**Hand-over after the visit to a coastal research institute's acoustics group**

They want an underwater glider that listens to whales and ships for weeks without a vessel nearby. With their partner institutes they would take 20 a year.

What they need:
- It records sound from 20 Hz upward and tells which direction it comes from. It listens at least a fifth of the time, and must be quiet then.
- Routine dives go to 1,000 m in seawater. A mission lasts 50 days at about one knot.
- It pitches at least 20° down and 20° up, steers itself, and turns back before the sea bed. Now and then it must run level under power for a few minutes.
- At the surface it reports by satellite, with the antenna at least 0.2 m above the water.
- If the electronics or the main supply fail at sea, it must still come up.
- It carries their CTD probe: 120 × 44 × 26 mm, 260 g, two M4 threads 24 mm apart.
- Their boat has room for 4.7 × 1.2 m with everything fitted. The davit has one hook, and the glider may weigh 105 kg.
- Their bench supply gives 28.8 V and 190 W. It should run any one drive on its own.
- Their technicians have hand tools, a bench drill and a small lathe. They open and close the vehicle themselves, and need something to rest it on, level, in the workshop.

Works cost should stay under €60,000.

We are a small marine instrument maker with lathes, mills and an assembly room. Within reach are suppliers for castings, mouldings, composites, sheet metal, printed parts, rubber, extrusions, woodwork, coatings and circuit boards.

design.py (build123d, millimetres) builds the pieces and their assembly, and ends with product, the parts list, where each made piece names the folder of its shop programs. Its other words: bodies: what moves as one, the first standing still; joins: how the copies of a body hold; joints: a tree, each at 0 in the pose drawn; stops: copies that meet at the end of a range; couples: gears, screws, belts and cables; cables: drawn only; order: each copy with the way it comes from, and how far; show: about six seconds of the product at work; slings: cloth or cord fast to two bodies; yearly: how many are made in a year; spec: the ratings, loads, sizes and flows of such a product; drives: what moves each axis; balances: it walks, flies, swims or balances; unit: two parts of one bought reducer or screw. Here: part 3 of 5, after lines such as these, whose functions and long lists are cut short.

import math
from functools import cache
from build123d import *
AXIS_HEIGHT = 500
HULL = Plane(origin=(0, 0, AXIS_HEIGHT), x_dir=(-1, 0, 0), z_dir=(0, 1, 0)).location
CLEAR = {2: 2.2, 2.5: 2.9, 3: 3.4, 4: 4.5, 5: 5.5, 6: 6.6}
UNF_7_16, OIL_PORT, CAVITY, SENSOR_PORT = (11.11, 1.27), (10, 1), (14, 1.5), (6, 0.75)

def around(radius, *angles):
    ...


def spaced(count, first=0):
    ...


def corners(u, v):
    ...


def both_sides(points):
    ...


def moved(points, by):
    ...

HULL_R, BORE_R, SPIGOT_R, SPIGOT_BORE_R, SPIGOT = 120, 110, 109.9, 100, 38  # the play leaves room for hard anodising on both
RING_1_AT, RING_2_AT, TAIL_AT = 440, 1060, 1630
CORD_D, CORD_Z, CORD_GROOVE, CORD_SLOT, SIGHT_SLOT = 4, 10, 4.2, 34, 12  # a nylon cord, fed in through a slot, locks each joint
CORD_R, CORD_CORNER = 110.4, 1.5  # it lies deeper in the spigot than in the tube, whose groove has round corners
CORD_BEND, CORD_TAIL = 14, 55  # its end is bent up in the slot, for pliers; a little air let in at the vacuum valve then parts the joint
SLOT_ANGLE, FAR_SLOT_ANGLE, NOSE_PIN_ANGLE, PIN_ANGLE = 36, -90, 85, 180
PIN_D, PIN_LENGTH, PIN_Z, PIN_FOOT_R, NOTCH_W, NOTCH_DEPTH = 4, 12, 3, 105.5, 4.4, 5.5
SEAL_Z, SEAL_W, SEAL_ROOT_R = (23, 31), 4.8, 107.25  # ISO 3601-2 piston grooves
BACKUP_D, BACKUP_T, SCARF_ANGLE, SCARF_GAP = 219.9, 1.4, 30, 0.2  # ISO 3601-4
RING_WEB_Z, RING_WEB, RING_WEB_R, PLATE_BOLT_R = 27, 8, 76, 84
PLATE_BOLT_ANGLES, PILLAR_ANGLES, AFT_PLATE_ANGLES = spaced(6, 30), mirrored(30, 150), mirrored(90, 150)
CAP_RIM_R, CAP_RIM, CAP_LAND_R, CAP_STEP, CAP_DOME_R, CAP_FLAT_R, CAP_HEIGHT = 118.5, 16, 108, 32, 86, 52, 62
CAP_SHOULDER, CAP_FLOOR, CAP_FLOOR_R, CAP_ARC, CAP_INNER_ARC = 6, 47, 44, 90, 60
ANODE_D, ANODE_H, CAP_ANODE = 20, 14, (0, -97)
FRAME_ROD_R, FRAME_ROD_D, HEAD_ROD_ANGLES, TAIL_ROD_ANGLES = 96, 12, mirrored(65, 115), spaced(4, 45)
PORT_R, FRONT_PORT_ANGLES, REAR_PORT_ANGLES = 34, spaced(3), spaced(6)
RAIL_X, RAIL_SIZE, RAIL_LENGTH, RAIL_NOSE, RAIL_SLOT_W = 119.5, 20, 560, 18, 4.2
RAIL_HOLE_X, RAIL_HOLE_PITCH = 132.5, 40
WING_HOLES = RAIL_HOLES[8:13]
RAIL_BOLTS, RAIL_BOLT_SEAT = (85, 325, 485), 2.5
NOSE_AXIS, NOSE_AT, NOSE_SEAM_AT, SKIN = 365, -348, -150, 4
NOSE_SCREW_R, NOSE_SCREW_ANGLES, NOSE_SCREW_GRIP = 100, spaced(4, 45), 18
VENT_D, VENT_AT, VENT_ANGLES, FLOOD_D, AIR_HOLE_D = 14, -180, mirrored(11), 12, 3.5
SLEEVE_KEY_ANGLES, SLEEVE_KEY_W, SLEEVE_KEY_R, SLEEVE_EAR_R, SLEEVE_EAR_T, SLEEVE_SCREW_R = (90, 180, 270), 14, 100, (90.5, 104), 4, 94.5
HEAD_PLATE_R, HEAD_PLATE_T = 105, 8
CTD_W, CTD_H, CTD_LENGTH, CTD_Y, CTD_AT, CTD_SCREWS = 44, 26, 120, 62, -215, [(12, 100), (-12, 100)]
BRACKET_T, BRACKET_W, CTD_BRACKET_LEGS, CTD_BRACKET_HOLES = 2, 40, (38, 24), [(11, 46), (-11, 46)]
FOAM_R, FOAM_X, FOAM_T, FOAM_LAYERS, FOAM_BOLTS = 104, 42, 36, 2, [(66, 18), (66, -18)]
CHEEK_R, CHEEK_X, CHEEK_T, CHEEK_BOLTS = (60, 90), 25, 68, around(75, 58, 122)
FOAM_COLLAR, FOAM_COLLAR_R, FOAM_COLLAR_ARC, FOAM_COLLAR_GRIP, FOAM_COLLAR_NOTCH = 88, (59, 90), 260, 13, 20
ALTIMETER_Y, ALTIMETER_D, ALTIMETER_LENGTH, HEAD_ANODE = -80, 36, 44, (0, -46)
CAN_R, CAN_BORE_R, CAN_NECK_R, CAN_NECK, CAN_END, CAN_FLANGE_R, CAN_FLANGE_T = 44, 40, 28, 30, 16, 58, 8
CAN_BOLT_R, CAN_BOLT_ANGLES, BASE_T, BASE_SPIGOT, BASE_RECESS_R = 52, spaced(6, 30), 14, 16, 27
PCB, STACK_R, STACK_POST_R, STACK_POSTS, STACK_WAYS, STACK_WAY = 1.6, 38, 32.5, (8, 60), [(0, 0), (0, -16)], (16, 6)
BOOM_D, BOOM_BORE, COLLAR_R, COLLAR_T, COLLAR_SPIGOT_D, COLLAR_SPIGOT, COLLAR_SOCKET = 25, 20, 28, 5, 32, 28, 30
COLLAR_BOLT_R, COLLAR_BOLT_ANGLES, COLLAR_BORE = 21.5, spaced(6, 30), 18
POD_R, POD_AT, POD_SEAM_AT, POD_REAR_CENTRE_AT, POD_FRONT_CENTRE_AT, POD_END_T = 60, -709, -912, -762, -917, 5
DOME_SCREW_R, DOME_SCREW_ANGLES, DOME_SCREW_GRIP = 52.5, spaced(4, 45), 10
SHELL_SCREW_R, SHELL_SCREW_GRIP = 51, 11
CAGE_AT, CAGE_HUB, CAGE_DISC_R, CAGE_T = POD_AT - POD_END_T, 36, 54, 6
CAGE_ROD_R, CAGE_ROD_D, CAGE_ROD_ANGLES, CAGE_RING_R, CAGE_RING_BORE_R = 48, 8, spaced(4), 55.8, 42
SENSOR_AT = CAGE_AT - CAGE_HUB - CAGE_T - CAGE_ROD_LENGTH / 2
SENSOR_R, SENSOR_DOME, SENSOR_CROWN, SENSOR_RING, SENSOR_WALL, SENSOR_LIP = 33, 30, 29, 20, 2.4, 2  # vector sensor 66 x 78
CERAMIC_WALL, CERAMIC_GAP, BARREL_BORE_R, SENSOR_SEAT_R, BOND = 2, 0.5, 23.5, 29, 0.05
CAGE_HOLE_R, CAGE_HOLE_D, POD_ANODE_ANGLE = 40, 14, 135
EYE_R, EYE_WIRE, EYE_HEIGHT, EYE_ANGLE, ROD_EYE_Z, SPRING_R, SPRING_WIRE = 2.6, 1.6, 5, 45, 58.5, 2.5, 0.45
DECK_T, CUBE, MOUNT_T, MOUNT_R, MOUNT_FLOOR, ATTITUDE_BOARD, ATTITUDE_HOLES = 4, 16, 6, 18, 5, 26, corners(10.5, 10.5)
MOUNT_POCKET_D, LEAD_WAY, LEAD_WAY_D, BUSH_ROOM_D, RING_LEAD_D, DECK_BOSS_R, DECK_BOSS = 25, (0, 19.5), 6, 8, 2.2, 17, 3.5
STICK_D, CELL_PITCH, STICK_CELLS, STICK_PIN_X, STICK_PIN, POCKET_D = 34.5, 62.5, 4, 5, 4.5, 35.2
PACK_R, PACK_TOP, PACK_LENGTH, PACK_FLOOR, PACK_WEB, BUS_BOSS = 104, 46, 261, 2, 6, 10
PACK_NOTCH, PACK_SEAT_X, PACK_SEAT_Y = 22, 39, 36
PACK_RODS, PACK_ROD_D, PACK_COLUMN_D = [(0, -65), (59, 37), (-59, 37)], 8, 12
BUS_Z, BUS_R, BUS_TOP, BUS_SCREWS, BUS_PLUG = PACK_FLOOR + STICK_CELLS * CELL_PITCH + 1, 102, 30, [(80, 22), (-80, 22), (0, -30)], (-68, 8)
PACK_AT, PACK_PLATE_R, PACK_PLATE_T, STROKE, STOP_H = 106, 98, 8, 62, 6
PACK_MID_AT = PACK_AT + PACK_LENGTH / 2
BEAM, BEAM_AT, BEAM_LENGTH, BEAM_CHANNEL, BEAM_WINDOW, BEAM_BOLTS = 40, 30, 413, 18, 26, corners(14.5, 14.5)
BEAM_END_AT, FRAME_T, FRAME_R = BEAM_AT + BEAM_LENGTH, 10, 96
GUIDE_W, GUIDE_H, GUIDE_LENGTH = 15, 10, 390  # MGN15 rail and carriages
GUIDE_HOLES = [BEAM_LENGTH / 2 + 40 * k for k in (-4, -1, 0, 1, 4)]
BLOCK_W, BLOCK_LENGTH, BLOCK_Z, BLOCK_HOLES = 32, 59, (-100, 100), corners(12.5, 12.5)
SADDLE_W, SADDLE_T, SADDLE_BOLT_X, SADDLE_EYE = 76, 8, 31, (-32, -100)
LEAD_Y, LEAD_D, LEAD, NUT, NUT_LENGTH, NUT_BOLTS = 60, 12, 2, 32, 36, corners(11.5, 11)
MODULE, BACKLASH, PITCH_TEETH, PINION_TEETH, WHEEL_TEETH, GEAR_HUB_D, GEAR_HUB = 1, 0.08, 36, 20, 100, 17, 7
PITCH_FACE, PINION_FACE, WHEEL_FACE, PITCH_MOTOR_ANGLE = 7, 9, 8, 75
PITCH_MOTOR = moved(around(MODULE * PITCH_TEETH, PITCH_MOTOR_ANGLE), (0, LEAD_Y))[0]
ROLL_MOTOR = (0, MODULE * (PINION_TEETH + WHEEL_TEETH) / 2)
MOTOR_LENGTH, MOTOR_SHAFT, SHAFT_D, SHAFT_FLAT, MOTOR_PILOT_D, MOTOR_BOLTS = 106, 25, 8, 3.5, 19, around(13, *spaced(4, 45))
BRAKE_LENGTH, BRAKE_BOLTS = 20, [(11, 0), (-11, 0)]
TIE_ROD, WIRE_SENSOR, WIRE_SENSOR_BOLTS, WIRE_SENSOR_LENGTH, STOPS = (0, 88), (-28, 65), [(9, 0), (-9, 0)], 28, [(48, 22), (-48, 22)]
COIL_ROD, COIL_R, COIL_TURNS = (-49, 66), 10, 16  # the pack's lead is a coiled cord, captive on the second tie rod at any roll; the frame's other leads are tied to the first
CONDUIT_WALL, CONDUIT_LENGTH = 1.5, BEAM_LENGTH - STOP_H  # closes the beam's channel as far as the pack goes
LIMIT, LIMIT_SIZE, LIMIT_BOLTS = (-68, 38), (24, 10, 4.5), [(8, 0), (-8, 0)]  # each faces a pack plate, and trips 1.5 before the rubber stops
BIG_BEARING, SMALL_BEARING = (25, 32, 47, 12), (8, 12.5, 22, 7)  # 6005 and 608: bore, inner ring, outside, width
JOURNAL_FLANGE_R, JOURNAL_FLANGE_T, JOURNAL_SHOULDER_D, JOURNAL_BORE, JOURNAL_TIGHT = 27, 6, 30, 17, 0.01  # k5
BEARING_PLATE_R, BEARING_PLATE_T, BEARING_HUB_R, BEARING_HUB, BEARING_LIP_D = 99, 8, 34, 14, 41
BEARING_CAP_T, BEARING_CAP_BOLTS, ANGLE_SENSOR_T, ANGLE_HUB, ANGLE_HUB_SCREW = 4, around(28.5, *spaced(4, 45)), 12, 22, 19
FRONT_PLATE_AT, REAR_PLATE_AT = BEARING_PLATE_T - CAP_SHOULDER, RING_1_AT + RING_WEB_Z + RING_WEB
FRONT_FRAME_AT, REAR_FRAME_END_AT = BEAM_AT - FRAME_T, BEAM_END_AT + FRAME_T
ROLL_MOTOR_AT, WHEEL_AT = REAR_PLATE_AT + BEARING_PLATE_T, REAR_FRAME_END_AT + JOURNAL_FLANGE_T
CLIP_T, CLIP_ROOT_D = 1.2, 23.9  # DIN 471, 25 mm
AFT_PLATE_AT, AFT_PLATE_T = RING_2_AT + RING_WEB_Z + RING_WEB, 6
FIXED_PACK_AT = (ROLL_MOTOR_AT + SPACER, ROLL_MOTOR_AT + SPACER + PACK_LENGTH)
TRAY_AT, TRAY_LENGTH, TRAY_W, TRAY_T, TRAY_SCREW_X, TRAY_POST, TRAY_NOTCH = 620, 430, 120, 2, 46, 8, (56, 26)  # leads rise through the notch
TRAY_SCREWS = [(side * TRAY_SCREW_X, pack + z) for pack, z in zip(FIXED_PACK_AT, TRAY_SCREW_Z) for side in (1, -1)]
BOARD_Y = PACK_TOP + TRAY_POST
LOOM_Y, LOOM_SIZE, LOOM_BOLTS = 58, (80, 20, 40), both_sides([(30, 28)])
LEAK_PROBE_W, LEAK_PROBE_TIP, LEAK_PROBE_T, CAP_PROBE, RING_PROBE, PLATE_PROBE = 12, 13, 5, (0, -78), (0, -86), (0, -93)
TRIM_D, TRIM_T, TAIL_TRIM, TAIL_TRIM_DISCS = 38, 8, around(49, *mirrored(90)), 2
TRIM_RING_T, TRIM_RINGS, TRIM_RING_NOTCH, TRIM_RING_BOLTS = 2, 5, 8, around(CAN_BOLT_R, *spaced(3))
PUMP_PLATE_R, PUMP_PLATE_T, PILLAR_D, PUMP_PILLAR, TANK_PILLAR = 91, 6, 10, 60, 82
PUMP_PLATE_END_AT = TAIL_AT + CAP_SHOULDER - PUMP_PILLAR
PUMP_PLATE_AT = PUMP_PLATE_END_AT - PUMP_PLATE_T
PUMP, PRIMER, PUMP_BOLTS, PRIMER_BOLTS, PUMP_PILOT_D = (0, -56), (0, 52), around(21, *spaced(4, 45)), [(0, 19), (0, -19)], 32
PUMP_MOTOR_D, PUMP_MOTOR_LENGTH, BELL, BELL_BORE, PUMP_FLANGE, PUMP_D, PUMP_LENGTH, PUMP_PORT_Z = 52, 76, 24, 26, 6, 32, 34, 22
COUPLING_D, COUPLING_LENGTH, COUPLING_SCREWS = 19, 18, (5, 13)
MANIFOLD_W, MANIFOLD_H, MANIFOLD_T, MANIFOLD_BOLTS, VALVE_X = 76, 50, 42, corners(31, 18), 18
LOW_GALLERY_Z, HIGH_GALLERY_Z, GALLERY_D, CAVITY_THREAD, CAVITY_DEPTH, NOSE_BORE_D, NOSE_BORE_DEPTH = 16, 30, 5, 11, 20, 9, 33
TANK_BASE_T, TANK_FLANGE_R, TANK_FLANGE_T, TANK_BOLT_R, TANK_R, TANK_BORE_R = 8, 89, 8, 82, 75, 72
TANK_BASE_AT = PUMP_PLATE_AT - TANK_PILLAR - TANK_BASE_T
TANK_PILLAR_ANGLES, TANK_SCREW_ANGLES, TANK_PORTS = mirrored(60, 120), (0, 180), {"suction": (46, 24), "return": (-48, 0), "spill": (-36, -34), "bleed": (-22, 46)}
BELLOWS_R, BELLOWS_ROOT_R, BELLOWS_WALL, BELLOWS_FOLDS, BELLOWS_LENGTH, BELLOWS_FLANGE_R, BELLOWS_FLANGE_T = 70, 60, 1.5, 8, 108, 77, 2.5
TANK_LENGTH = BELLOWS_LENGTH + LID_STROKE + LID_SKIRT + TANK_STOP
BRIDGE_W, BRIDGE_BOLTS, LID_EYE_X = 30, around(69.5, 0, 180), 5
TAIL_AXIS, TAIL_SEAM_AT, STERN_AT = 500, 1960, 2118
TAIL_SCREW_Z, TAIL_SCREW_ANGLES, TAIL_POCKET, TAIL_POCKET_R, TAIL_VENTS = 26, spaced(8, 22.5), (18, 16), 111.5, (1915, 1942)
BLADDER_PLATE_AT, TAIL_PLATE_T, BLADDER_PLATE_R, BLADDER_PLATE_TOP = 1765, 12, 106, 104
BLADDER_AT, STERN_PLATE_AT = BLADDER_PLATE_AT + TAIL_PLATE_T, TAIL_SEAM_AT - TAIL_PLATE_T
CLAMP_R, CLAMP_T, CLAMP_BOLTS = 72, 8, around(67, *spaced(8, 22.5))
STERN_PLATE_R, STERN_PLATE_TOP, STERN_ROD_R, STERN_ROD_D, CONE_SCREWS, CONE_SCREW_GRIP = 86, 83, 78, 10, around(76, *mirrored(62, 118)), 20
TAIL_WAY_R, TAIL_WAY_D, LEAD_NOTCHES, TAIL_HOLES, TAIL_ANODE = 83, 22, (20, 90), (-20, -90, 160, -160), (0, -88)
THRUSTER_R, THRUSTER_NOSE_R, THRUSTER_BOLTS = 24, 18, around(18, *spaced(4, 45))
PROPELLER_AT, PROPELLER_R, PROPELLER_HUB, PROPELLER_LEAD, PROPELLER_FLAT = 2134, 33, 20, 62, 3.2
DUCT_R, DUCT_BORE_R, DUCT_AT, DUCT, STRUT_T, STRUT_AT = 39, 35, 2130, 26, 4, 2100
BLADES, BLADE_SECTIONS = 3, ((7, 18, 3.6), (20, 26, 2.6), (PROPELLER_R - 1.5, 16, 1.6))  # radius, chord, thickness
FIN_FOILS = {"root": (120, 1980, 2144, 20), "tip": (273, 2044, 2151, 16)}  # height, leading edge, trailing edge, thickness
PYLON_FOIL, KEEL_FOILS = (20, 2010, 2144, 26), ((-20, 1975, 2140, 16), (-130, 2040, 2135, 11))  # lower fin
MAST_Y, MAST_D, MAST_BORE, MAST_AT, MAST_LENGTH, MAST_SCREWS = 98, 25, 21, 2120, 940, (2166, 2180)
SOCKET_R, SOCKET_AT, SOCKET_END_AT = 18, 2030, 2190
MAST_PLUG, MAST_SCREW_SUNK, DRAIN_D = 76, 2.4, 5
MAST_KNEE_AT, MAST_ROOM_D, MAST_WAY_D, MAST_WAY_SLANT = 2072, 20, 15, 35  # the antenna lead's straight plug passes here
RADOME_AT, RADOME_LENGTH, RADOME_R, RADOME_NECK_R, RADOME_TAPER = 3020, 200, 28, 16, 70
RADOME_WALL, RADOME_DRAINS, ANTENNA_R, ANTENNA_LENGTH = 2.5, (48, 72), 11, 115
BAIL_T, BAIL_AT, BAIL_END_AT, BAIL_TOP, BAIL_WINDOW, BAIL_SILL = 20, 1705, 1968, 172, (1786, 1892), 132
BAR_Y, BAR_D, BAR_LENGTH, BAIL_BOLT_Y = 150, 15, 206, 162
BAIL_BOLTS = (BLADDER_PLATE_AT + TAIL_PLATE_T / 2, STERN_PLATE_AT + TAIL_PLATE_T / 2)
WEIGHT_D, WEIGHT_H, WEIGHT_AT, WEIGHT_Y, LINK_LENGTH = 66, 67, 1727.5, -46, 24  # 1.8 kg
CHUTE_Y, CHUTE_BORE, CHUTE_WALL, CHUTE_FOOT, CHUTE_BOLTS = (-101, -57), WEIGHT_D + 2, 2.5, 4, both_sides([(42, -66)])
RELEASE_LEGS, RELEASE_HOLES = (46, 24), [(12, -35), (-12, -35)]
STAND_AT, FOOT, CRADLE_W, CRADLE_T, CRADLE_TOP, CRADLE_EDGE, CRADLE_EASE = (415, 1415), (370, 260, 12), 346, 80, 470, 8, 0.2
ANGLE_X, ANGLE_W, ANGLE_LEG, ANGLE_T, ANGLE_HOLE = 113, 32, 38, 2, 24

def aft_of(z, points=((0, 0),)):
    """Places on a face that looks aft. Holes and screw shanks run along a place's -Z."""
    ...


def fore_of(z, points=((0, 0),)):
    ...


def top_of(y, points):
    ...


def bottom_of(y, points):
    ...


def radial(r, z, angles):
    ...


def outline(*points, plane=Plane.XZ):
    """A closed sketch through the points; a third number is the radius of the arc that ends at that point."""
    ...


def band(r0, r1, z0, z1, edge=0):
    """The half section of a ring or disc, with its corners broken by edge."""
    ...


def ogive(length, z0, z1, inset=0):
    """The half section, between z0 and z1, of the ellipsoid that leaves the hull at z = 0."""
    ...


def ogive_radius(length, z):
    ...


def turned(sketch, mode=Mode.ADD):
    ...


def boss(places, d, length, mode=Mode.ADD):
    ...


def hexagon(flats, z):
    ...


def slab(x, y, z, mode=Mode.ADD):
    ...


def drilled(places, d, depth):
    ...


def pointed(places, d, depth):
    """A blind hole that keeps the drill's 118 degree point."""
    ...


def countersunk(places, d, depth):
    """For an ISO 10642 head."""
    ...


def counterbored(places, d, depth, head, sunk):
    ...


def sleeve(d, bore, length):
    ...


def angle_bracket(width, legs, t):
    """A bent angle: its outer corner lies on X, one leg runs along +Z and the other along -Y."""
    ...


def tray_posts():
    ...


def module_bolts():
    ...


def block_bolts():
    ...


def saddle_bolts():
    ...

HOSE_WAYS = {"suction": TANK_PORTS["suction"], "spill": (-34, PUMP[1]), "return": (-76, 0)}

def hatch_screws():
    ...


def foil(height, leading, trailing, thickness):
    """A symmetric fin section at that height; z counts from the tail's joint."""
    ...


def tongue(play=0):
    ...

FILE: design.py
def make_tail_cone():
    """Carries the lower fin, the propeller's duct, and the pylon with the mast socket."""
    start, stern, duct = TAIL_SEAM_AT - TAIL_AT, STERN_AT - TAIL_AT, DUCT_AT - TAIL_AT
    screws, nose, end = CONE_SCREWS, SOCKET_AT - TAIL_AT, SOCKET_END_AT - TAIL_AT
    with BuildPart() as part:
        turned(ogive(TAIL_AXIS, start, stern))
        loft([foil(*PYLON_FOIL), foil(*FIN_FOILS["root"])], ruled=True)
        loft([foil(*section) for section in KEEL_FOILS], ruled=True)
        turned(band(DUCT_BORE_R - 1, DUCT_R, duct, duct + DUCT, 1.5))
        revolve(outline((0, nose), (6, nose), (SOCKET_R, nose + 60, -160), (SOCKET_R, end - 2), (SOCKET_R - 2, end), (0, end), plane=Plane.XZ.offset(-MAST_Y)),
                Axis((0, MAST_Y, 0), (0, 0, 1)))
        slab(*tongue())
        with PolarLocations(DUCT_R - 1, 4, 45):
            with Locations((0, 0, STRUT_AT - TAIL_AT)):
                Box(DUCT_R - THRUSTER_NOSE_R - 4, STRUT_T, PROPELLER_AT + 4 - STRUT_AT, align=(Align.MAX, Align.CENTER, Align.MIN))
        with BuildPart(mode=Mode.SUBTRACT):
            revolve(ogive(TAIL_AXIS, start, stern - SKIN, SKIN), Axis.Z)
            with Locations(*aft_of(start, screws)):
                Cylinder(7, 100, align=(Align.CENTER, Align.CENTER, Align.MIN), mode=Mode.SUBTRACT)
        drilled(aft_of(stern), 2 * THRUSTER_NOSE_R + 1, SKIN)
        boss(aft_of(duct - 1), 2 * DUCT_BORE_R, DUCT + 10, Mode.SUBTRACT)
        counterbored(aft_of(start + 100, screws), 4, 100, 8, 100 - CONE_SCREW_GRIP)
        drilled(aft_of(end, [(0, MAST_Y)]), MAST_D + 0.5, SOCKET_END_AT - MAST_AT)
        drilled(aft_of(end, [(0, MAST_Y)]), MAST_ROOM_D, SOCKET_END_AT - MAST_KNEE_AT + 4)
        boss([Pos(0, MAST_Y, MAST_KNEE_AT - TAIL_AT) * Rot(180 - MAST_WAY_SLANT, 0, 0)], MAST_WAY_D, 80, Mode.SUBTRACT)
        counterbored(bottom_of(MAST_Y - SOCKET_R, [(0, z - TAIL_AT) for z in MAST_SCREWS]), 4, SOCKET_R, 8.4, MAST_SCREW_SUNK)
    return part.part


def make_fin():
    with BuildPart() as part:
        loft([foil(*section) for section in FIN_FOILS.values()], ruled=True)
        slab(*tongue(0.2), Mode.SUBTRACT)
    return part.part


def blade_section(r, chord, thick):
    with BuildSketch(radial(r, PROPELLER_HUB / 2, [0])[0] * Rot(0, 0, math.degrees(math.atan(PROPELLER_LEAD / (math.tau * r))))) as sketch:
        with BuildLine():
            for side in (1, -1):
                ThreePointArc((-side * chord / 2, side * 0.4), (0, side * thick / 2), (side * chord / 2, side * 0.4))
                Line((side * chord / 2, side * 0.4), (side * chord / 2, -side * 0.4))
        make_face()
    return sketch.sketch


def make_propeller():
    with BuildPart() as blade:
        loft([blade_section(*section) for section in BLADE_SECTIONS])
    with BuildPart() as part:
        with PolarLocations(0, BLADES):
            add(blade.part)
        turned(band(0, PROPELLER_HUB / 2, 0, PROPELLER_HUB, 1))
        with BuildSketch():
            Circle(SHAFT_D / 2 + 0.15)
            with Locations((0, PROPELLER_FLAT + 0.15)):
                Rectangle(SHAFT_D, SHAFT_D, align=(Align.CENTER, Align.MIN), mode=Mode.SUBTRACT)
        extrude(amount=PROPELLER_HUB, mode=Mode.SUBTRACT)
    return part.part

def make_mast():
    with BuildPart() as part:
        add(sleeve(MAST_D, MAST_BORE, MAST_LENGTH))
        drilled(bottom_of(-MAST_D / 2, [(0, z - MAST_AT) for z in MAST_SCREWS]), CLEAR[4], MAST_D / 2)
        drilled(bottom_of(-MAST_D / 2, [(0, MAST_PLUG + 6), (0, RADOME_AT - MAST_AT - 8)]), DRAIN_D, MAST_D / 2)  # the mast floods and drains
    return part.part


def make_mast_plug():
    """Bonded into the mast's foot, it takes the screws and the antenna's connector."""
    d = MAST_BORE - 0.2
    with BuildPart() as part:
        turned(band(0, d / 2, 0, MAST_PLUG, 0.4))
        drilled(fore_of(0), OIL_PORT[0] - OIL_PORT[1], MAST_PLUG)
        drilled(fore_of(0), OIL_PORT[0], 9)
        drilled(bottom_of(-d / 2, [(0, z - MAST_AT) for z in MAST_SCREWS]), 4, d / 2)
    return part.part


def make_radome():
    """A thin shell round the potted antenna. It floods and drains, so it takes little lift to raise it from the sea."""
    socket, stop, centre = MAST_D / 2 + 0.15, MAST_AT + MAST_LENGTH - RADOME_AT, RADOME_LENGTH - RADOME_R
    inner, lip = RADOME_R - RADOME_WALL, ANTENNA_R + 0.4
    waist = inner - (RADOME_R - RADOME_NECK_R) * (1 - (stop + RADOME_WALL) / RADOME_TAPER)
    with BuildPart() as part:
        turned(outline((socket, 0), (RADOME_NECK_R, 0), (RADOME_R, RADOME_TAPER), (RADOME_R, centre), (0, RADOME_LENGTH, -RADOME_R), (0, centre + inner),
                       (inner, centre, inner), (inner, RADOME_TAPER), (waist, stop + RADOME_WALL), (lip, stop + RADOME_WALL), (lip, stop), (socket, stop)))
        drilled(bottom_of(-RADOME_R, [(0, z) for z in RADOME_DRAINS]), DRAIN_D, RADOME_R / 2)
        drilled(aft_of(RADOME_LENGTH), AIR_HOLE_D, 2 * RADOME_WALL)
    return part.part


def make_lifting_bail():
    """Two posts on a sill that follows the fairing; its feet stand on the two tail plates. z counts from its front."""
    skin = lambda z: (round(ogive_radius(TAIL_AXIS, z - TAIL_AT)) + 2, z)
    front, rear = BAIL_BOLTS
    points = [skin(BAIL_AT), skin(front - 10), (BLADDER_PLATE_TOP, front - 10), (BLADDER_PLATE_TOP, front + 10), skin(front + 10), skin(sum(BAIL_BOLTS) / 2),
              skin(rear - 12), (STERN_PLATE_TOP, rear - 12), (STERN_PLATE_TOP, rear + 5.5), (100, rear + 5.5), (100, BAIL_END_AT), (BAIL_TOP, BAIL_END_AT),
              (BAIL_TOP, BAIL_WINDOW[1] + 20), (BAIL_TOP - 9, BAIL_WINDOW[1]), (BAIL_SILL, BAIL_WINDOW[1]), (BAIL_SILL, BAIL_WINDOW[0]),
              (BAIL_TOP - 5, BAIL_WINDOW[0]), (BAIL_TOP, BAIL_AT + 7)]
    with BuildPart() as part:
        extrude(outline(*moved(points, (0, -BAIL_AT)), plane=Plane.YZ), BAIL_T / 2, both=True)
        fillet([e for e in part.edges().filter_by(Axis.X) if e.is_interior], 3.5)
        pointed(aft_of(BAIL_END_AT - BAIL_AT, [(0, BAR_Y)]), BAR_D + 0.25, BAR_LENGTH + 1)
        counterbored(top_of(BAIL_TOP, [(0, z - BAIL_AT) for z in BAIL_BOLTS]), 6, BAIL_TOP - STERN_PLATE_TOP, 11, BAIL_TOP - BAIL_BOLT_Y)
    return part.part


def make_bail_bar():
    with BuildPart() as part:
        turned(band(0, BAR_D / 2, -BAR_LENGTH, 0, 0.5))
        drilled(top_of(BAR_D / 2, [(0, z - BAIL_END_AT) for z in BAIL_BOLTS]), CLEAR[6], BAR_D)
    return part.part


# ---------------------------------------------------------------- Stands

def make_foot_board():
    with BuildPart() as part:
        with BuildSketch():
            RectangleRounded(FOOT[0], FOOT[1], 4)
        extrude(amount=FOOT[2])
        drilled(aft_of(FOOT[2], corners(ANGLE_X, CRADLE_T / 2 + ANGLE_HOLE)), 2, 9)
    return part.part


def make_cradle():
    """Lies flat: y runs up from its foot."""
    with BuildPart() as part:
        with BuildSketch() as section:
            Rectangle(CRADLE_W, CRADLE_TOP - FOOT[2], align=(Align.CENTER, Align.MIN))
            with Locations((0, AXIS_HEIGHT - FOOT[2] + CRADLE_EASE)):
                Circle(HULL_R + CRADLE_EASE, mode=Mode.SUBTRACT)
            fillet(section.vertices(), CRADLE_EDGE + 2)
        extrude(amount=CRADLE_T / 2, both=True)
        fillet(part.edges().group_by(Axis.Z)[0] + part.edges().group_by(Axis.Z)[-1], CRADLE_EDGE)
        screws = [(side * ANGLE_X, ANGLE_HOLE) for side in (1, -1)]
        drilled(aft_of(CRADLE_T / 2, screws) + fore_of(-CRADLE_T / 2, screws), 2, 18)
    return part.part


def make_stand_angle():
    with BuildPart() as part:
        add(angle_bracket(ANGLE_W, (ANGLE_LEG, ANGLE_LEG), ANGLE_T))
        drilled(aft_of(ANGLE_T, [(0, -ANGLE_HOLE)]) + top_of(0, [(0, ANGLE_HOLE)]), CLEAR[3], ANGLE_T)
    return part.part


# ---------------------------------------------------------------- Bought parts; whatever screws in has its shank along -Z

HEADS = {"ISO4762": {2: 3.8, 2.5: 4.5, 3: 5.5, 4: 7, 5: 8.5, 6: 10}, "ISO7380": {3: 5.7, 4: 7.6, 5: 9.5}}


@cache
def make_screw(standard, d, length):
    r = d / 2
    tip = [(0, -length), (0.76 * r, -length), (r, 0.24 * r - length)]
    head = HEADS.get(standard, {}).get(d, 0) / 2
    top, crown = {"ISO4762": (d, [(r, 0), (head, 0), (head, 0.9 * d), (head - 0.08 * d, d)]),
                  "ISO7380": (0.55 * d, [(r, 0), (head, 0), (head, 0.08 * d), (0.4 * d, 0.55 * d, -d)]),
                  "ISO10642": (0, [(r, -0.62 * d), (1.12 * d, 0)]),
                  "ISO4026": (0, [(r, 0)]),
                  "TAPPING": (2.4, [(r, 0), (2.75, 0), (2.75, 1.4), (1.8, 2.4)])}[standard]
    if standard == "TAPPING":
        tip = [(0, -length), (0.3, -length), (r, 2.3 - length)]
    with BuildPart() as part:
        turned(outline(*tip, *crown, (0, top)))
        extrude(hexagon(d * {"ISO4762": 0.8, "ISO4026": 0.5}.get(standard, 0.6), top), -0.4 * d, mode=Mode.SUBTRACT)
    return part.part


@cache
def make_ring(d, bore, length):
    """A washer, a pin, or one ring of a ball bearing."""
    with BuildPart() as part:
        turned(band(bore / 2, d / 2, 0, length))
    return part.part


@cache
def make_o_ring(bore, cord):
    with BuildPart() as part:
        Torus((bore + cord) / 2, cord / 2)
    return part.part


def make_backup_ring():
    """Cut through on a slant, so that it opens over the spigot and its ends lap in the groove."""
    with BuildPart() as part:
        turned(band(SEAL_ROOT_R, BACKUP_D / 2, -BACKUP_T / 2, BACKUP_T / 2))
        with Locations(Pos(SEAL_ROOT_R, 0) * Rot(SCARF_ANGLE, 0, 0)):
            Box(2 * SEAL_W, 2 * SEAL_W, SCARF_GAP, mode=Mode.SUBTRACT)
    return part.part


@cache
def make_bush(hole, length):
    """Lines a hole that a cable or hose passes; its flange lies below z = 0, and its slit barb snaps out beyond the plate."""
    r, barb = hole / 2 - 0.05, length + 0.3
    with BuildPart() as part:
        turned(outline((r - 0.9, -1), (r + 1, -1), (r + 1, 0), (r, 0), (r, barb), (r + 0.45, barb), (r - 0.3, barb + 1.7), (r - 0.9, barb + 1.7)))
        with PolarLocations(0, 2, angular_range=180):
            with Locations((0, 0, 1)):
                Box(1.2, 2 * hole, length + 2, align=(Align.CENTER, Align.CENTER, Align.MIN), mode=Mode.SUBTRACT)
    return part.part


def make_locking_cord():
    with BuildSketch(Plane.YZ) as section:
        with Locations((CORD_R, 0)):
            Circle(CORD_D / 2)
    with BuildPart() as part:
        revolve(section.sketch, Axis.Z, 352)
        revolve(section.sketch, Axis((0, CORD_R + CORD_BEND, 0), (0, 0, 1)), CORD_TAIL)
    return part.part


def make_circlip():
    with BuildPart() as part:
        turned(band(CLIP_ROOT_D / 2, 15, 0, CLIP_T))
        slab((-1.5, 1.5), (0, 16), (0, CLIP_T), Mode.SUBTRACT)
    return part.part


def make_nut():
    with BuildPart() as part:
        extrude(hexagon(10, 0), 5.2)
        turned(outline((0, 5.2), (4.7, 5.2), (4, 7), (0, 7)))
        drilled(fore_of(0), 6, 7)
    return part.part


def make_insert():
    with BuildPart() as part:
        turned(band(1.5, 2, -4, 0))
    return part.part


def make_rubber_stop():
    with BuildPart() as part:
        turned(outline((0, -STOP_H), (5, -STOP_H), (6, 0), (0, 0)))
    return part.part


@cache
def make_fitting(thread, shank, flats, height, *body, bore=0):
    """Anything with a threaded shank and a hexagon; body lists (diameter, end) for what follows the hexagon."""
    with BuildPart() as part:
        extrude(hexagon(flats, 0), height)
        boss(fore_of(0), thread, shank)
        start = height
        for d, end in body:
            boss(aft_of(start), d, end - start)
            start = end
        if bore:
            drilled(aft_of(start), bore, start + shank)
    return part.part


BOOT_Z, BOOT, FITTING, CHECK_VALVE, FILTER, TEE, TEE_BRANCH, PUMP_PORT_X, PRIMER_BARB = 17, 24, 18, 26, 42, 30, 14, 18, (7, 32)
SLIM_SHANK, SLIM_PLUG, TRANSDUCER = 7, 30, 18


@cache
def make_connector():
    with BuildPart() as part:
        add(make_fitting(UNF_7_16[0], 14, 19, 7, (17, 26)))
        boss(top_of(0, [(0, BOOT_Z)]), 9, BOOT)
    return part.part


def make_tee():
    with BuildPart() as part:
        add(make_fitting(OIL_PORT[0], 7, 13, 22, (6, TEE)))
        boss(top_of(0, [(0, -HOSE_WAYS["spill"][0] - PUMP_PORT_X)]), 6, TEE_BRANCH)
    return part.part


@cache
def make_cartridge(*body):
    with BuildPart() as part:
        add(make_fitting(CAVITY[0], CAVITY_THREAD - 1, 19, 10, *body))
        boss(fore_of(0), NOSE_BORE_D, HIGH_GALLERY_Z - GALLERY_D / 2)
    return part.part


@cache
def make_pillar(length):
    with BuildPart() as part:
        add(make_fitting(3, 6, 5, length))
        drilled(aft_of(length), 3, 6)
    return part.part


def make_eye(shank=6):
    with BuildPart() as part:
        turned(outline((0, -shank), (1.5, -shank), (1.5, 0), (2.5, 0), (2.5, 1), (1, EYE_HEIGHT - EYE_R), (0, EYE_HEIGHT - EYE_R)))
        with Locations(Pos(0, 0, EYE_HEIGHT) * Rot(0, 90, 0)):
            Torus(EYE_R, EYE_WIRE / 2)
    return part.part


def spring_run():
    """In a cage rod's plane: the centre of the sensor's eye, and the way from it to the rod's eye."""
    reach, slant = SENSOR_DOME + EYE_HEIGHT, math.radians(EYE_ANGLE)
    start = Vector(0, SENSOR_R - SENSOR_DOME + reach * math.sin(slant), SENSOR_RING / 2 + reach * math.cos(slant))
    return start, Vector(0, CAGE_ROD_R - CAGE_ROD_D / 2 - EYE_HEIGHT, ROD_EYE_Z) - start


def make_spring():
    """As hooked in, between the centres of two eyes."""
    length, loop = spring_run()[1].length, SPRING_R - SPRING_WIRE / 2
    centre = EYE_R - EYE_WIRE / 2 - SPRING_WIRE / 2 + loop
    with BuildPart() as part:
        turned(band(SPRING_R - SPRING_WIRE, SPRING_R, centre + 0.9, length - centre - 0.9))
        with Locations(*[Pos(0, 0, z) * Rot(90, 0, 0) for z in (centre, length - centre)]):
            Torus(loop, SPRING_WIRE / 2)
    return part.part


@cache
def make_case(x, y, z, *holes, edge=2):
    """A plain housing; each hole is (place, diameter, depth)."""
    with BuildPart() as part:
        slab(x, y, z)
        fillet(part.edges().filter_by(Axis.Z), edge)
        for place, d, depth in holes:
            drilled([place], d, depth)
    return part.part


def make_leak_probe():
    half = LEAK_PROBE_W / 2
    return make_case((-half, half), (-LEAK_PROBE_TIP, half), (0, LEAK_PROBE_T), (aft_of(LEAK_PROBE_T)[0], CLEAR[3], LEAK_PROBE_T))


def make_limit_switch():
    with BuildPart() as part:
        with BuildSketch():
            RectangleRounded(LIMIT_SIZE[0], LIMIT_SIZE[1], 1)
        extrude(amount=LIMIT_SIZE[2])
        countersunk(aft_of(LIMIT_SIZE[2], LIMIT_BOLTS), 3, LIMIT_SIZE[2])
    return part.part


def make_loom_connector():
    """The socket on its foot, with the plug pushed home."""
    half, low = LOOM_SIZE[0] / 2, LOOM_Y - LOOM_SIZE[1] / 2
    with BuildPart() as part:
        slab((-half, half), (low, low + LOOM_SIZE[1]), (0, LOOM_SIZE[2]))
        slab((-half, half), (LOOM_BOLTS[0][1] - 6, low), (0, 4))
        drilled(aft_of(4, LOOM_BOLTS), CLEAR[3], 4)
    return part.part


def make_ctd():
    with BuildPart() as part:
        slab((-CTD_W / 2, CTD_W / 2), (0, CTD_H), (0, CTD_LENGTH))
        fillet(part.edges().filter_by(Axis.Z), 5)
        drilled(top_of(CTD_H, [(x, VENT_AT - CTD_AT) for x in (11, -11)]), 8, 12)
        drilled(bottom_of(0, CTD_SCREWS), 4, 10)
    return part.part


def make_altimeter():
    with BuildPart() as part:
        turned(band(0, ALTIMETER_D / 2, 0, ALTIMETER_LENGTH, 1.5))
        boss(bottom_of(0, [(0, ALTIMETER_LENGTH / 2)]), 24, ALTIMETER_D / 2 + 3)
        drilled(fore_of(0, [(10, 0), (-10, 0)]), 4, 10)
    return part.part


def make_cell_stick():
    r, length = STICK_D / 2, STICK_CELLS * CELL_PITCH
    necks = [p for k in range(1, STICK_CELLS) for p in ((r, k * CELL_PITCH - 1), (r - 1, k * CELL_PITCH), (r, k * CELL_PITCH + 1))]
    with BuildPart() as part:
        turned(outline((0, 0), (r, 0), *necks, (r, length), (0, length)))
        boss(aft_of(length, [(STICK_PIN_X, 0), (-STICK_PIN_X, 0)]), 1.1, STICK_PIN)
    return part.part


def make_beam_conduit():
    with BuildPart() as part:
        with BuildSketch():
            RectangleRounded(BEAM_CHANNEL - 2 * BOND, BEAM_CHANNEL - 2 * BOND, 2)
            RectangleRounded(BEAM_CHANNEL - 2 * CONDUIT_WALL, BEAM_CHANNEL - 2 * CONDUIT_WALL, 1, mode=Mode.SUBTRACT)
        extrude(amount=CONDUIT_LENGTH)
    return part.part


def make_guide_rail():
    with BuildPart() as part:
        slab((-GUIDE_W / 2, GUIDE_W / 2), (0, GUIDE_H), ((BEAM_LENGTH - GUIDE_LENGTH) / 2, (BEAM_LENGTH + GUIDE_LENGTH) / 2))
        for side in (1, -1):
            slab(sorted((side * (GUIDE_W / 2 - 1), side * GUIDE_W)), (6, 8), (0, BEAM_LENGTH), Mode.SUBTRACT)
        counterbored(top_of(GUIDE_H, [(0, z) for z in GUIDE_HOLES]), 3, GUIDE_H, 6, 4.5)
    return part.part


def make_carriage():
    top, ends = PACK_SEAT_Y - BEAM / 2, (-BLOCK_LENGTH / 2, BLOCK_LENGTH / 2)
    with BuildPart() as part:
        slab((-BLOCK_W / 2, BLOCK_W / 2), (4, top), ends)
        slab((-GUIDE_W / 2 - 0.05, GUIDE_W / 2 + 0.05), (0, GUIDE_H + 0.05), ends, Mode.SUBTRACT)
        for side in (1, -1):
            slab(sorted((side * (GUIDE_W / 2 - 0.95), side * (GUIDE_W / 2 + 1))), (6.05, 7.95), ends)
        drilled(top_of(top, BLOCK_HOLES), 3, 5)
    return part.part


def make_lead_screw():
    with BuildPart() as part:
        boss(aft_of(0), LEAD_D, BEAM_LENGTH)
        boss(aft_of(-MOTOR_SHAFT), SHAFT_D, MOTOR_SHAFT + BEAM_LENGTH + SMALL_BEARING[3])
        slab((-SHAFT_D, SHAFT_D), (SHAFT_FLAT, SHAFT_D), (-MOTOR_SHAFT, -FRAME_T), Mode.SUBTRACT)
    return part.part


def make_lead_nut():
    with BuildPart() as part:
        slab((-NUT / 2, NUT / 2), (-NUT / 2, NUT / 2), (-NUT_LENGTH / 2, NUT_LENGTH / 2))
        drilled(aft_of(NUT_LENGTH / 2), LEAD_D + 0.1, NUT_LENGTH)
        drilled(top_of(NUT / 2, NUT_BOLTS), CLEAR[4], NUT)
    return part.part


def make_gearmotor():
    with BuildPart() as part:
        turned(outline((0, -2), (MOTOR_PILOT_D / 2, -2), (MOTOR_PILOT_D / 2, 0), (16, 0), (16, 44), (15, 44), (15, MOTOR_LENGTH), (0, MOTOR_LENGTH)))
        drilled(fore_of(-2), SHAFT_D + 0.1, 14)
        drilled(fore_of(0, MOTOR_BOLTS), 3, 7)
        drilled(aft_of(MOTOR_LENGTH, BRAKE_BOLTS), 2.5, 6)
    return part.part


def make_gearmotor_shaft():
    with BuildPart() as part:
        boss(aft_of(-MOTOR_SHAFT), SHAFT_D, MOTOR_SHAFT + 12)
        slab((-SHAFT_D, SHAFT_D), (SHAFT_FLAT, SHAFT_D), (-MOTOR_SHAFT, -5), Mode.SUBTRACT)
    return part.part


def make_brake():
    with BuildPart() as part:
        turned(band(0, 15.5, 0, BRAKE_LENGTH, 0.5))
        drilled(aft_of(BRAKE_LENGTH, BRAKE_BOLTS), CLEAR[2.5], BRAKE_LENGTH)
    return part.part


def make_angle_sensor():
    with BuildPart() as part:
        turned(outline((16.05, 0), (BEARING_HUB_R, 0), (BEARING_HUB_R, 2), (25, 2), (25, ANGLE_SENSOR_T), (16.05, ANGLE_SENSOR_T)))
        drilled(fore_of(0, BEARING_CAP_BOLTS), CLEAR[3], 2)
    return part.part


def collar(d, bore, length, screws):
    """A hub with M3 set screws at these places."""
    with BuildPart() as part:
        turned(band(bore / 2, d / 2, 0, length))
        drilled(screws, 3, d / 2)
    return part.part


def make_angle_sensor_rotor():
    return collar(32, BIG_BEARING[0] + 0.05, ANGLE_HUB, radial(16, ANGLE_HUB_SCREW, [90]))


def make_coupling():
    return collar(COUPLING_D, SHAFT_D, COUPLING_LENGTH, bottom_of(-COUPLING_D / 2, [(0, z) for z in COUPLING_SCREWS]))


def make_pump_motor():
    with BuildPart() as part:
        turned(band(0, PUMP_MOTOR_D / 2, -PUMP_MOTOR_LENGTH, 0, 0.5))
        boss(aft_of(0), PUMP_PILOT_D, 2.5)
        drilled(aft_of(2.5), 14, PUMP_MOTOR_LENGTH - 10)
        drilled(aft_of(0, PUMP_BOLTS), 4, 10)
    return part.part


def make_pump_rotor():
    with BuildPart() as part:
        boss(fore_of(2.5), 13.9, PUMP_MOTOR_LENGTH - 10)
        boss(aft_of(2.5), SHAFT_D, PUMP_PLATE_T + BELL / 2 - 3.5)
    return part.part


def make_plunger_pump():
    with BuildPart() as part:
        boss(fore_of(0), BELL_BORE - 0.1, 2)
        boss(aft_of(0), PUMP_MOTOR_D, PUMP_FLANGE)
        boss(aft_of(0), PUMP_D, PUMP_LENGTH)
        boss(radial(0, PUMP_PORT_Z, (90, -90)), 15, PUMP_PORT_X)
        drilled(radial(PUMP_PORT_X, PUMP_PORT_Z, (90, -90)), OIL_PORT[0], 9)
        drilled(fore_of(-2), SHAFT_D + 0.1, 14)
        drilled(fore_of(0, PUMP_BOLTS), CLEAR[4], PUMP_FLANGE)
    return part.part


def make_priming_pump():
    with BuildPart() as part:
        boss(aft_of(-62), 28, 84)
        with BuildSketch():
            SlotOverall(48, 12, rotation=90)
        extrude(amount=4)
        boss(aft_of(22, [(PRIMER_BARB[0], 0), (-PRIMER_BARB[0], 0)]), 6, PRIMER_BARB[1] - 22)
        drilled(aft_of(4, PRIMER_BOLTS), CLEAR[3], 4)
    return part.part


def make_burn_link():
    with BuildPart() as part:
        add(make_fitting(5, 9, 11, LINK_LENGTH))
        drilled(aft_of(LINK_LENGTH), 5, 12)
    return part.part


def make_thruster():
    length = STERN_AT - TAIL_SEAM_AT
    with BuildPart() as part:
        turned(outline((0, 0), (THRUSTER_R, 0), (THRUSTER_R, length - 26), (THRUSTER_NOSE_R, length - 16), (THRUSTER_NOSE_R, length), (0, length)))
        drilled(aft_of(length), 14.1, 40)
        drilled(fore_of(0, THRUSTER_BOLTS), 4, 10)
    return part.part


def make_thruster_shaft():
    with BuildPart() as part:
        boss(fore_of(0), 14, PROPELLER_AT - STERN_AT + 40)
        boss(aft_of(0), SHAFT_D, PROPELLER_HUB - 1)
        slab((-SHAFT_D, SHAFT_D), (PROPELLER_FLAT, SHAFT_D), (0, PROPELLER_HUB), Mode.SUBTRACT)
        boss(aft_of(0), 6, PROPELLER_HUB + 8)
    return part.part


def make_antenna():
    with BuildPart() as part:
        boss(fore_of(0), MAST_BORE - 0.1, 20)
        turned(band(0, ANTENNA_R, 0, ANTENNA_LENGTH, 0.2))
    return part.part


def at(z, x=0, y=0):
    return HULL * Pos(x, y, z)


def put(piece, places, frame=HULL):
    return [frame * place * piece for place in places]


FLIP = Rot(0, 180, 0)  # turns a piece to face forward, with the same side up
PACKS_AT = (PACK_AT, *FIXED_PACK_AT)
HEAD_PLATE_END_AT, BASE_AT = NOSE_SEAM_AT + HEAD_PLATE_T, NOSE_SEAM_AT - BASE_T
DIGITAL_AT = BASE_AT - BASE_SPIGOT - STACK_POSTS[0]
POWER_AT = DIGITAL_AT - PCB - STACK_POSTS[1]
CAGE_ROD_AT, DECK_AT = POD_SEAM_AT + CAGE_T, SENSOR_AT + SENSOR_RING / 2
ATTITUDE_AT, PREAMPLIFIER_AT, ANGLE_SENSOR_AT = DECK_AT - CUBE - MOUNT_T, DECK_AT + DECK_T + DECK_BOSS, REAR_PLATE_AT + BEARING_HUB + BEARING_CAP_T
SADDLE_TOP, PUMP_AT, REAR_FACE_AT = PACK_SEAT_Y + SADDLE_T, PUMP_PLATE_END_AT + BELL, TAIL_AT + CAP_HEIGHT
TANK_END_AT, RELEASE_Y, LOOM_AT = TANK_BASE_AT + TANK_BASE_T, WEIGHT_Y + LINK_LENGTH + BRACKET_T, AFT_PLATE_AT + AFT_PLATE_T
SENSOR_END_AT, FOAM_COLLAR_AT, CAN_FLANGE_AT = DECK_AT + SENSOR_CROWN, NOSE_SEAM_AT - CHEEK_T - FOAM_COLLAR, BASE_AT - CAN_FLANGE_T
LID_AT, BRIDGE_AT = TANK_BASE_AT - BELLOWS_LENGTH, TANK_BASE_AT - TANK_LENGTH
TRIM_PLACES = [p for k in range(TAIL_TRIM_DISCS) for p in aft_of(TAIL_SEAM_AT + k * TRIM_T, TAIL_TRIM)]
ANODE_PLACES = (aft_of(HEAD_PLATE_END_AT, [HEAD_ANODE]) + aft_of(BLADDER_AT, [TAIL_ANODE]) + fore_of(-CAP_STEP, [CAP_ANODE]) + aft_of(TAIL_AT + CAP_STEP, [CAP_ANODE])
                + fore_of(CAGE_AT - CAGE_HUB - CAGE_T, around(CAGE_HOLE_R, -POD_ANODE_ANGLE)))
LIMIT_PLACES = aft_of(BEAM_AT, [LIMIT]) + fore_of(BEAM_END_AT, [LIMIT])
LEAK_PLACES = [Pos(*place, z) * turn for place, z, turn in (
    (CAP_PROBE, FRONT_PLATE_AT, Location()), (RING_PROBE, RING_1_AT + RING_WEB_Z, FLIP), (PLATE_PROBE, ROLL_MOTOR_AT, Location()),
    (RING_PROBE, RING_2_AT + RING_WEB_Z, FLIP), (PLATE_PROBE, LOOM_AT, Location()))]
# Each hull spigot: its joint's station, the way it points, and the angle of its cord's slot
SPIGOTS = [(0, 1, SLOT_ANGLE), (RING_1_AT, -1, SLOT_ANGLE), (RING_1_AT, 1, FAR_SLOT_ANGLE), (RING_2_AT, -1, FAR_SLOT_ANGLE),
           (RING_2_AT, 1, SLOT_ANGLE), (TAIL_AT, -1, -SLOT_ANGLE)]
RING_SPIGOTS = range(1, 5)
SEALS_AT = [z + way * (seal - (BACKUP_T if k in RING_SPIGOTS else 0)) for k, (z, way, _) in enumerate(SPIGOTS) for seal in SEAL_Z]
BACKUPS_AT = [z + way * (seal + (SEAL_W - BACKUP_T) / 2) for k, (z, way, _) in enumerate(SPIGOTS) if k in RING_SPIGOTS for seal in SEAL_Z]
CLOCKING = [(PIN_Z, NOSE_PIN_ANGLE), (RING_1_AT, PIN_ANGLE), (RING_2_AT, PIN_ANGLE), (TAIL_AT - PIN_Z, PIN_ANGLE)]
FRONT_PORTS = dict(zip(("CTD", "altimeter", "processor"), around(PORT_R, *FRONT_PORT_ANGLES)))
REAR_PORTS = dict(zip(("antenna", "thruster", "release", "relief", "pressure", "power plug"), around(PORT_R, *REAR_PORT_ANGLES)))
BOOTS = {"CTD": 0, "altimeter": 180, "processor": 0, "base": -30, "antenna": 20, "thruster": 75, "release": 150}  # the way each plug's lead leaves
STAND_CORNERS = [Pos(side * ANGLE_X, y, FOOT[2]) * Rot(0, 0, turn) * Pos(0, -CRADLE_T / 2, 0) for y in STAND_AT for turn in (0, 180) for side in (1, -1)]
SENSOR_ENDS = [Pos(0, 0, SENSOR_AT) * end for end in (Location(), FLIP)]
PITCH_GEAR_PLACES = [Pos(x, y, FRONT_FRAME_AT - 1) * Rot(0, 0, turn) for (x, y), turn in (((0, LEAD_Y), 0), (PITCH_MOTOR, 180 / PITCH_TEETH))]
PINION_PLACE = Pos(*ROLL_MOTOR, ROLL_MOTOR_AT - MOTOR_SHAFT) * Rot(0, 0, 180 / PINION_TEETH)
SET_SCREW, COUPLING_AT = 5, PUMP_PLATE_END_AT + (BELL - COUPLING_LENGTH) / 2

# Every screw: its standard, diameter, length, and the places of its copies. Dry ones go in with medium thread-locker, wet ones with a jointing compound that keeps the sea out of the thread.
SCREWS = {
    "Wing screw": ("ISO10642", 5, 20, top_of(RAIL_SIZE / 2, [(side * RAIL_HOLE_X, RING_2_AT + z) for side in (1, -1) for z in WING_HOLES])),
    "Rail screw": ("ISO4762", 4, 10, [radial(RAIL_X + RAIL_BOLT_SEAT, RING_2_AT + z, [a])[0] for a in (90, -90) for z in RAIL_BOLTS]),
    "Head stud": ("ISO4026", 6, 20, fore_of(-CAP_STEP - 11, around(FRAME_ROD_R, *HEAD_ROD_ANGLES))),
    "Head plate screw": ("ISO4762", 6, 20, fore_of(NOSE_SEAM_AT, around(FRAME_ROD_R, *HEAD_ROD_ANGLES))),
    "Sleeve screw": ("ISO4762", 4, 10, fore_of(NOSE_SEAM_AT - SLEEVE_EAR_T, around(SLEEVE_SCREW_R, *SLEEVE_KEY_ANGLES))),
    "Nose screw": ("ISO4762", 4, 25, fore_of(NOSE_SEAM_AT - NOSE_SCREW_GRIP, around(NOSE_SCREW_R, *NOSE_SCREW_ANGLES))),
    "Can screw": ("ISO4762", 4, 30, fore_of(CAN_FLANGE_AT, around(CAN_BOLT_R, *CAN_BOLT_ANGLES))),

    "Foam screw": ("ISO4762", 5, 80, aft_of(HEAD_PLATE_END_AT + FOAM_LAYERS * FOAM_T + 1, both_sides(FOAM_BOLTS))),
    "Cheek screw": ("ISO4762", 5, 90, fore_of(NOSE_SEAM_AT - CHEEK_T - FOAM_COLLAR_GRIP - 1, both_sides(CHEEK_BOLTS))),
    "CTD screw": ("ISO4762", 4, 10, bottom_of(CTD_Y - BRACKET_T, moved(CTD_SCREWS, (0, CTD_AT)))),
    "CTD bracket screw": ("ISO4762", 4, 8, aft_of(HEAD_PLATE_END_AT + BRACKET_T, CTD_BRACKET_HOLES)),
    "Altimeter screw": ("ISO4762", 4, 16, fore_of(NOSE_SEAM_AT, [(x, ALTIMETER_Y) for x in (10, -10)])),
    "Anode screw": ("ISO4762", 5, 20, [p * Pos(0, 0, ANODE_H) for p in ANODE_PLACES]),
    "Stack screw": ("ISO7380", 3, 6, fore_of(POWER_AT - PCB, around(STACK_POST_R, *spaced(3)))),
    "Collar screw": ("ISO7380", 4, 16, fore_of(NOSE_AT - COLLAR_T, around(COLLAR_BOLT_R, *COLLAR_BOLT_ANGLES))),
    "Pod screw": ("ISO7380", 4, 20, aft_of(POD_AT + COLLAR_T, around(COLLAR_BOLT_R, *COLLAR_BOLT_ANGLES))),
    "Cage screw": ("ISO10642", 4, 16, aft_of(CAGE_AT - CAGE_HUB, around(CAGE_ROD_R, *CAGE_ROD_ANGLES)) + fore_of(POD_SEAM_AT, around(CAGE_ROD_R, *CAGE_ROD_ANGLES))),
    "Dome screw": ("ISO4762", 3, 16, fore_of(POD_SEAM_AT - DOME_SCREW_GRIP, around(DOME_SCREW_R, *DOME_SCREW_ANGLES))),
    "Shell screw": ("ISO4762", 3, 16, aft_of(CAGE_AT - CAGE_HUB + SHELL_SCREW_GRIP, around(SHELL_SCREW_R, *DOME_SCREW_ANGLES))),
    "Preamplifier screw": ("ISO4762", 2, 6, aft_of(PREAMPLIFIER_AT + PCB, ATTITUDE_HOLES)),
    "Deck screw": ("ISO7380", 5, 10, aft_of(DECK_AT + DECK_T)),
    "Mount screw": ("ISO10642", 4, 10, fore_of(DECK_AT - CUBE - MOUNT_FLOOR)),
    "Attitude board screw": ("ISO4762", 2, 6, fore_of(ATTITUDE_AT - PCB, ATTITUDE_HOLES)),
    "Bus board screw": ("TAPPING", 2.9, 9.5, [p for z in PACKS_AT for p in aft_of(z + BUS_Z + PCB, BUS_SCREWS)]),
    "Pack screw": ("ISO10642", 5, 20, fore_of(PACK_AT - PACK_PLATE_T, PACK_RODS) + aft_of(PACK_AT + PACK_LENGTH + PACK_PLATE_T, PACK_RODS) + fore_of(REAR_PLATE_AT, PACK_RODS)),
    "Aft plate screw": ("ISO4762", 5, 14, aft_of(AFT_PLATE_AT + AFT_PLATE_T, PACK_RODS + around(PLATE_BOLT_R, *AFT_PLATE_ANGLES))),
    "Guide screw": ("ISO4762", 3, 14, top_of(BEAM / 2 + GUIDE_H - 4.5, [(0, BEAM_AT + z) for z in GUIDE_HOLES])),
    "Carriage screw": ("ISO10642", 3, 12, top_of(SADDLE_TOP, moved(block_bolts(), (0, PACK_MID_AT)))),
    "Saddle screw": ("ISO4762", 4, 16, top_of(SADDLE_TOP, moved(saddle_bolts(), (0, PACK_MID_AT)))),
    "Nut screw": ("ISO4762", 4, 40, top_of(LEAD_Y + NUT / 2, moved(NUT_BOLTS, (0, PACK_MID_AT)))),
    "Front journal screw": ("ISO4762", 5, 30, fore_of(FRONT_FRAME_AT - JOURNAL_FLANGE_T, BEAM_BOLTS)),
    "Rear journal screw": ("ISO4762", 5, 35, aft_of(WHEEL_AT + WHEEL_FACE, BEAM_BOLTS)),
    "Tie rod screw": ("ISO10642", 5, 20, fore_of(FRONT_FRAME_AT, [TIE_ROD, COIL_ROD]) + aft_of(REAR_FRAME_END_AT, [TIE_ROD, COIL_ROD])),
    "Frame screw": ("ISO10642", 3, 16, fore_of(FRONT_FRAME_AT, moved(MOTOR_BOLTS, PITCH_MOTOR) + moved(WIRE_SENSOR_BOLTS, WIRE_SENSOR))),
    "Limit screw": ("ISO10642", 3, 10, [place * p for place in LIMIT_PLACES for p in aft_of(LIMIT_SIZE[2], LIMIT_BOLTS)]),
    "Set screw": ("ISO4026", 4, SET_SCREW, [p * top_of(SHAFT_FLAT + SET_SCREW, [(0, -PITCH_FACE - GEAR_HUB / 2)])[0] for p in PITCH_GEAR_PLACES]
                  + [PINION_PLACE * top_of(SHAFT_FLAT + SET_SCREW, [(0, PINION_FACE + GEAR_HUB / 2)])[0]]),
    "Hub screw": ("ISO4026", 3, 4, radial(BIG_BEARING[0] / 2 + 4, ANGLE_SENSOR_AT + ANGLE_HUB_SCREW, [90])
                  + bottom_of(PUMP[1] - SHAFT_D / 2 - 4, [(0, COUPLING_AT + z) for z in COUPLING_SCREWS])),
    "Front plate screw": ("ISO10642", 5, 16, aft_of(FRONT_PLATE_AT, around(PLATE_BOLT_R, *PLATE_BOLT_ANGLES))),
    "Rear plate screw": ("ISO4762", 5, 16, aft_of(ROLL_MOTOR_AT, around(PLATE_BOLT_R, *PLATE_BOLT_ANGLES))),
    "Roll motor screw": ("ISO4762", 3, 14, fore_of(REAR_PLATE_AT, moved(MOTOR_BOLTS, ROLL_MOTOR))),
    "Brake screw": ("ISO4762", 2.5, 25, aft_of(ROLL_MOTOR_AT + MOTOR_LENGTH + BRAKE_LENGTH, moved(BRAKE_BOLTS, ROLL_MOTOR))),
    "Bearing cap screw": ("ISO4762", 3, 14, aft_of(ANGLE_SENSOR_AT + 2, BEARING_CAP_BOLTS)),
    "Tray screw": ("TAPPING", 2.9, 9.5, top_of(PACK_TOP + TRAY_T, TRAY_SCREWS)),
    "Board screw": ("ISO7380", 3, 6, top_of(BOARD_Y + PCB, tray_posts())),
    "Module screw": ("ISO7380", 3, 6, bottom_of(PACK_TOP, module_bolts())),
    "Leak probe screw": ("ISO4762", 3, 10, [p * Pos(0, 0, LEAK_PROBE_T) for p in LEAK_PLACES]),
    "Loom screw": ("ISO4762", 3, 10, aft_of(LOOM_AT + 4, LOOM_BOLTS)),
    "Head trim screw": ("ISO4762", 4, 16, fore_of(CAN_FLANGE_AT - TRIM_RINGS * TRIM_RING_T, TRIM_RING_BOLTS)),
    "Tail trim screw": ("ISO4762", 6, 25, aft_of(TAIL_SEAM_AT + TAIL_TRIM_DISCS * TRIM_T, TAIL_TRIM)),
    "Pillar stud": ("ISO4026", 5, 20, fore_of(TAIL_AT + CAP_SHOULDER - 11, around(PLATE_BOLT_R, *PILLAR_ANGLES))),
    "Pump plate screw": ("ISO4762", 5, 16, fore_of(PUMP_PLATE_AT, around(PLATE_BOLT_R, *PILLAR_ANGLES)) + aft_of(PUMP_PLATE_END_AT, around(TANK_BOLT_R, *TANK_PILLAR_ANGLES))),
    "Manifold screw": ("ISO4762", 4, 16, fore_of(PUMP_PLATE_AT, MANIFOLD_BOLTS)),
    "Pump screw": ("ISO4762", 4, 45, aft_of(PUMP_AT + PUMP_FLANGE, moved(PUMP_BOLTS, PUMP))),
    "Priming pump screw": ("ISO4762", 3, 10, aft_of(PUMP_PLATE_END_AT + 4, moved(PRIMER_BOLTS, PRIMER))),
    "Tank screw": ("ISO4762", 5, 16, fore_of(TANK_BASE_AT - TANK_FLANGE_T, around(TANK_BOLT_R, *TANK_SCREW_ANGLES))),
    "Tank pillar screw": ("ISO4762", 5, 25, fore_of(TANK_BASE_AT - TANK_FLANGE_T, around(TANK_BOLT_R, *TANK_PILLAR_ANGLES))),
    "Bridge screw": ("ISO7380", 3, 6, fore_of(BRIDGE_AT - BRACKET_T, WIRE_SENSOR_BOLTS + BRIDGE_BOLTS)),
    "Tail stud": ("ISO4026", 6, 20, aft_of(TAIL_AT + CAP_STEP + 11, around(FRAME_ROD_R, *TAIL_ROD_ANGLES))),
    "Bladder plate screw": ("ISO4762", 6, 25, aft_of(BLADDER_AT, around(FRAME_ROD_R, *TAIL_ROD_ANGLES))),
    "Clamp screw": ("ISO4762", 4, 16, aft_of(BLADDER_AT + CLAMP_T, CLAMP_BOLTS)),
    "Stern rod screw": ("ISO4762", 5, 25, fore_of(BLADDER_PLATE_AT, around(STERN_ROD_R, *TAIL_ROD_ANGLES)) + aft_of(TAIL_SEAM_AT, around(STERN_ROD_R, *TAIL_ROD_ANGLES))),
    "Release bracket screw": ("ISO4762", 4, 8, fore_of(BLADDER_PLATE_AT - BRACKET_T, RELEASE_HOLES)),
    "Chute screw": ("ISO4762", 4, 10, fore_of(BLADDER_PLATE_AT - CHUTE_FOOT, CHUTE_BOLTS)),
    "Burn link screw": ("ISO7380", 5, 12, top_of(RELEASE_Y, [(0, WEIGHT_AT)])),
    "Thruster screw": ("ISO4762", 4, 20, fore_of(STERN_PLATE_AT, THRUSTER_BOLTS)),
    "Fairing screw": ("ISO7380", 5, 12, radial(TAIL_POCKET_R, TAIL_AT + TAIL_SCREW_Z, TAIL_SCREW_ANGLES)),
    "Hatch screw": ("ISO10642", 3, 10, [Pos(0, 0, TAIL_AT) * p for p in hatch_screws()]),
    "Cone screw": ("ISO4762", 4, 30, aft_of(TAIL_SEAM_AT + CONE_SCREW_GRIP, CONE_SCREWS)),
    "Mast screw": ("ISO7380", 4, 12, bottom_of(MAST_Y - SOCKET_R + MAST_SCREW_SUNK, [(0, z) for z in MAST_SCREWS])),
    "Front bail screw": ("ISO4762", 6, 70, top_of(BAIL_BOLT_Y, [(0, BAIL_BOLTS[0])])),
    "Rear bail screw": ("ISO4762", 6, 90, top_of(BAIL_BOLT_Y, [(0, BAIL_BOLTS[1])])),
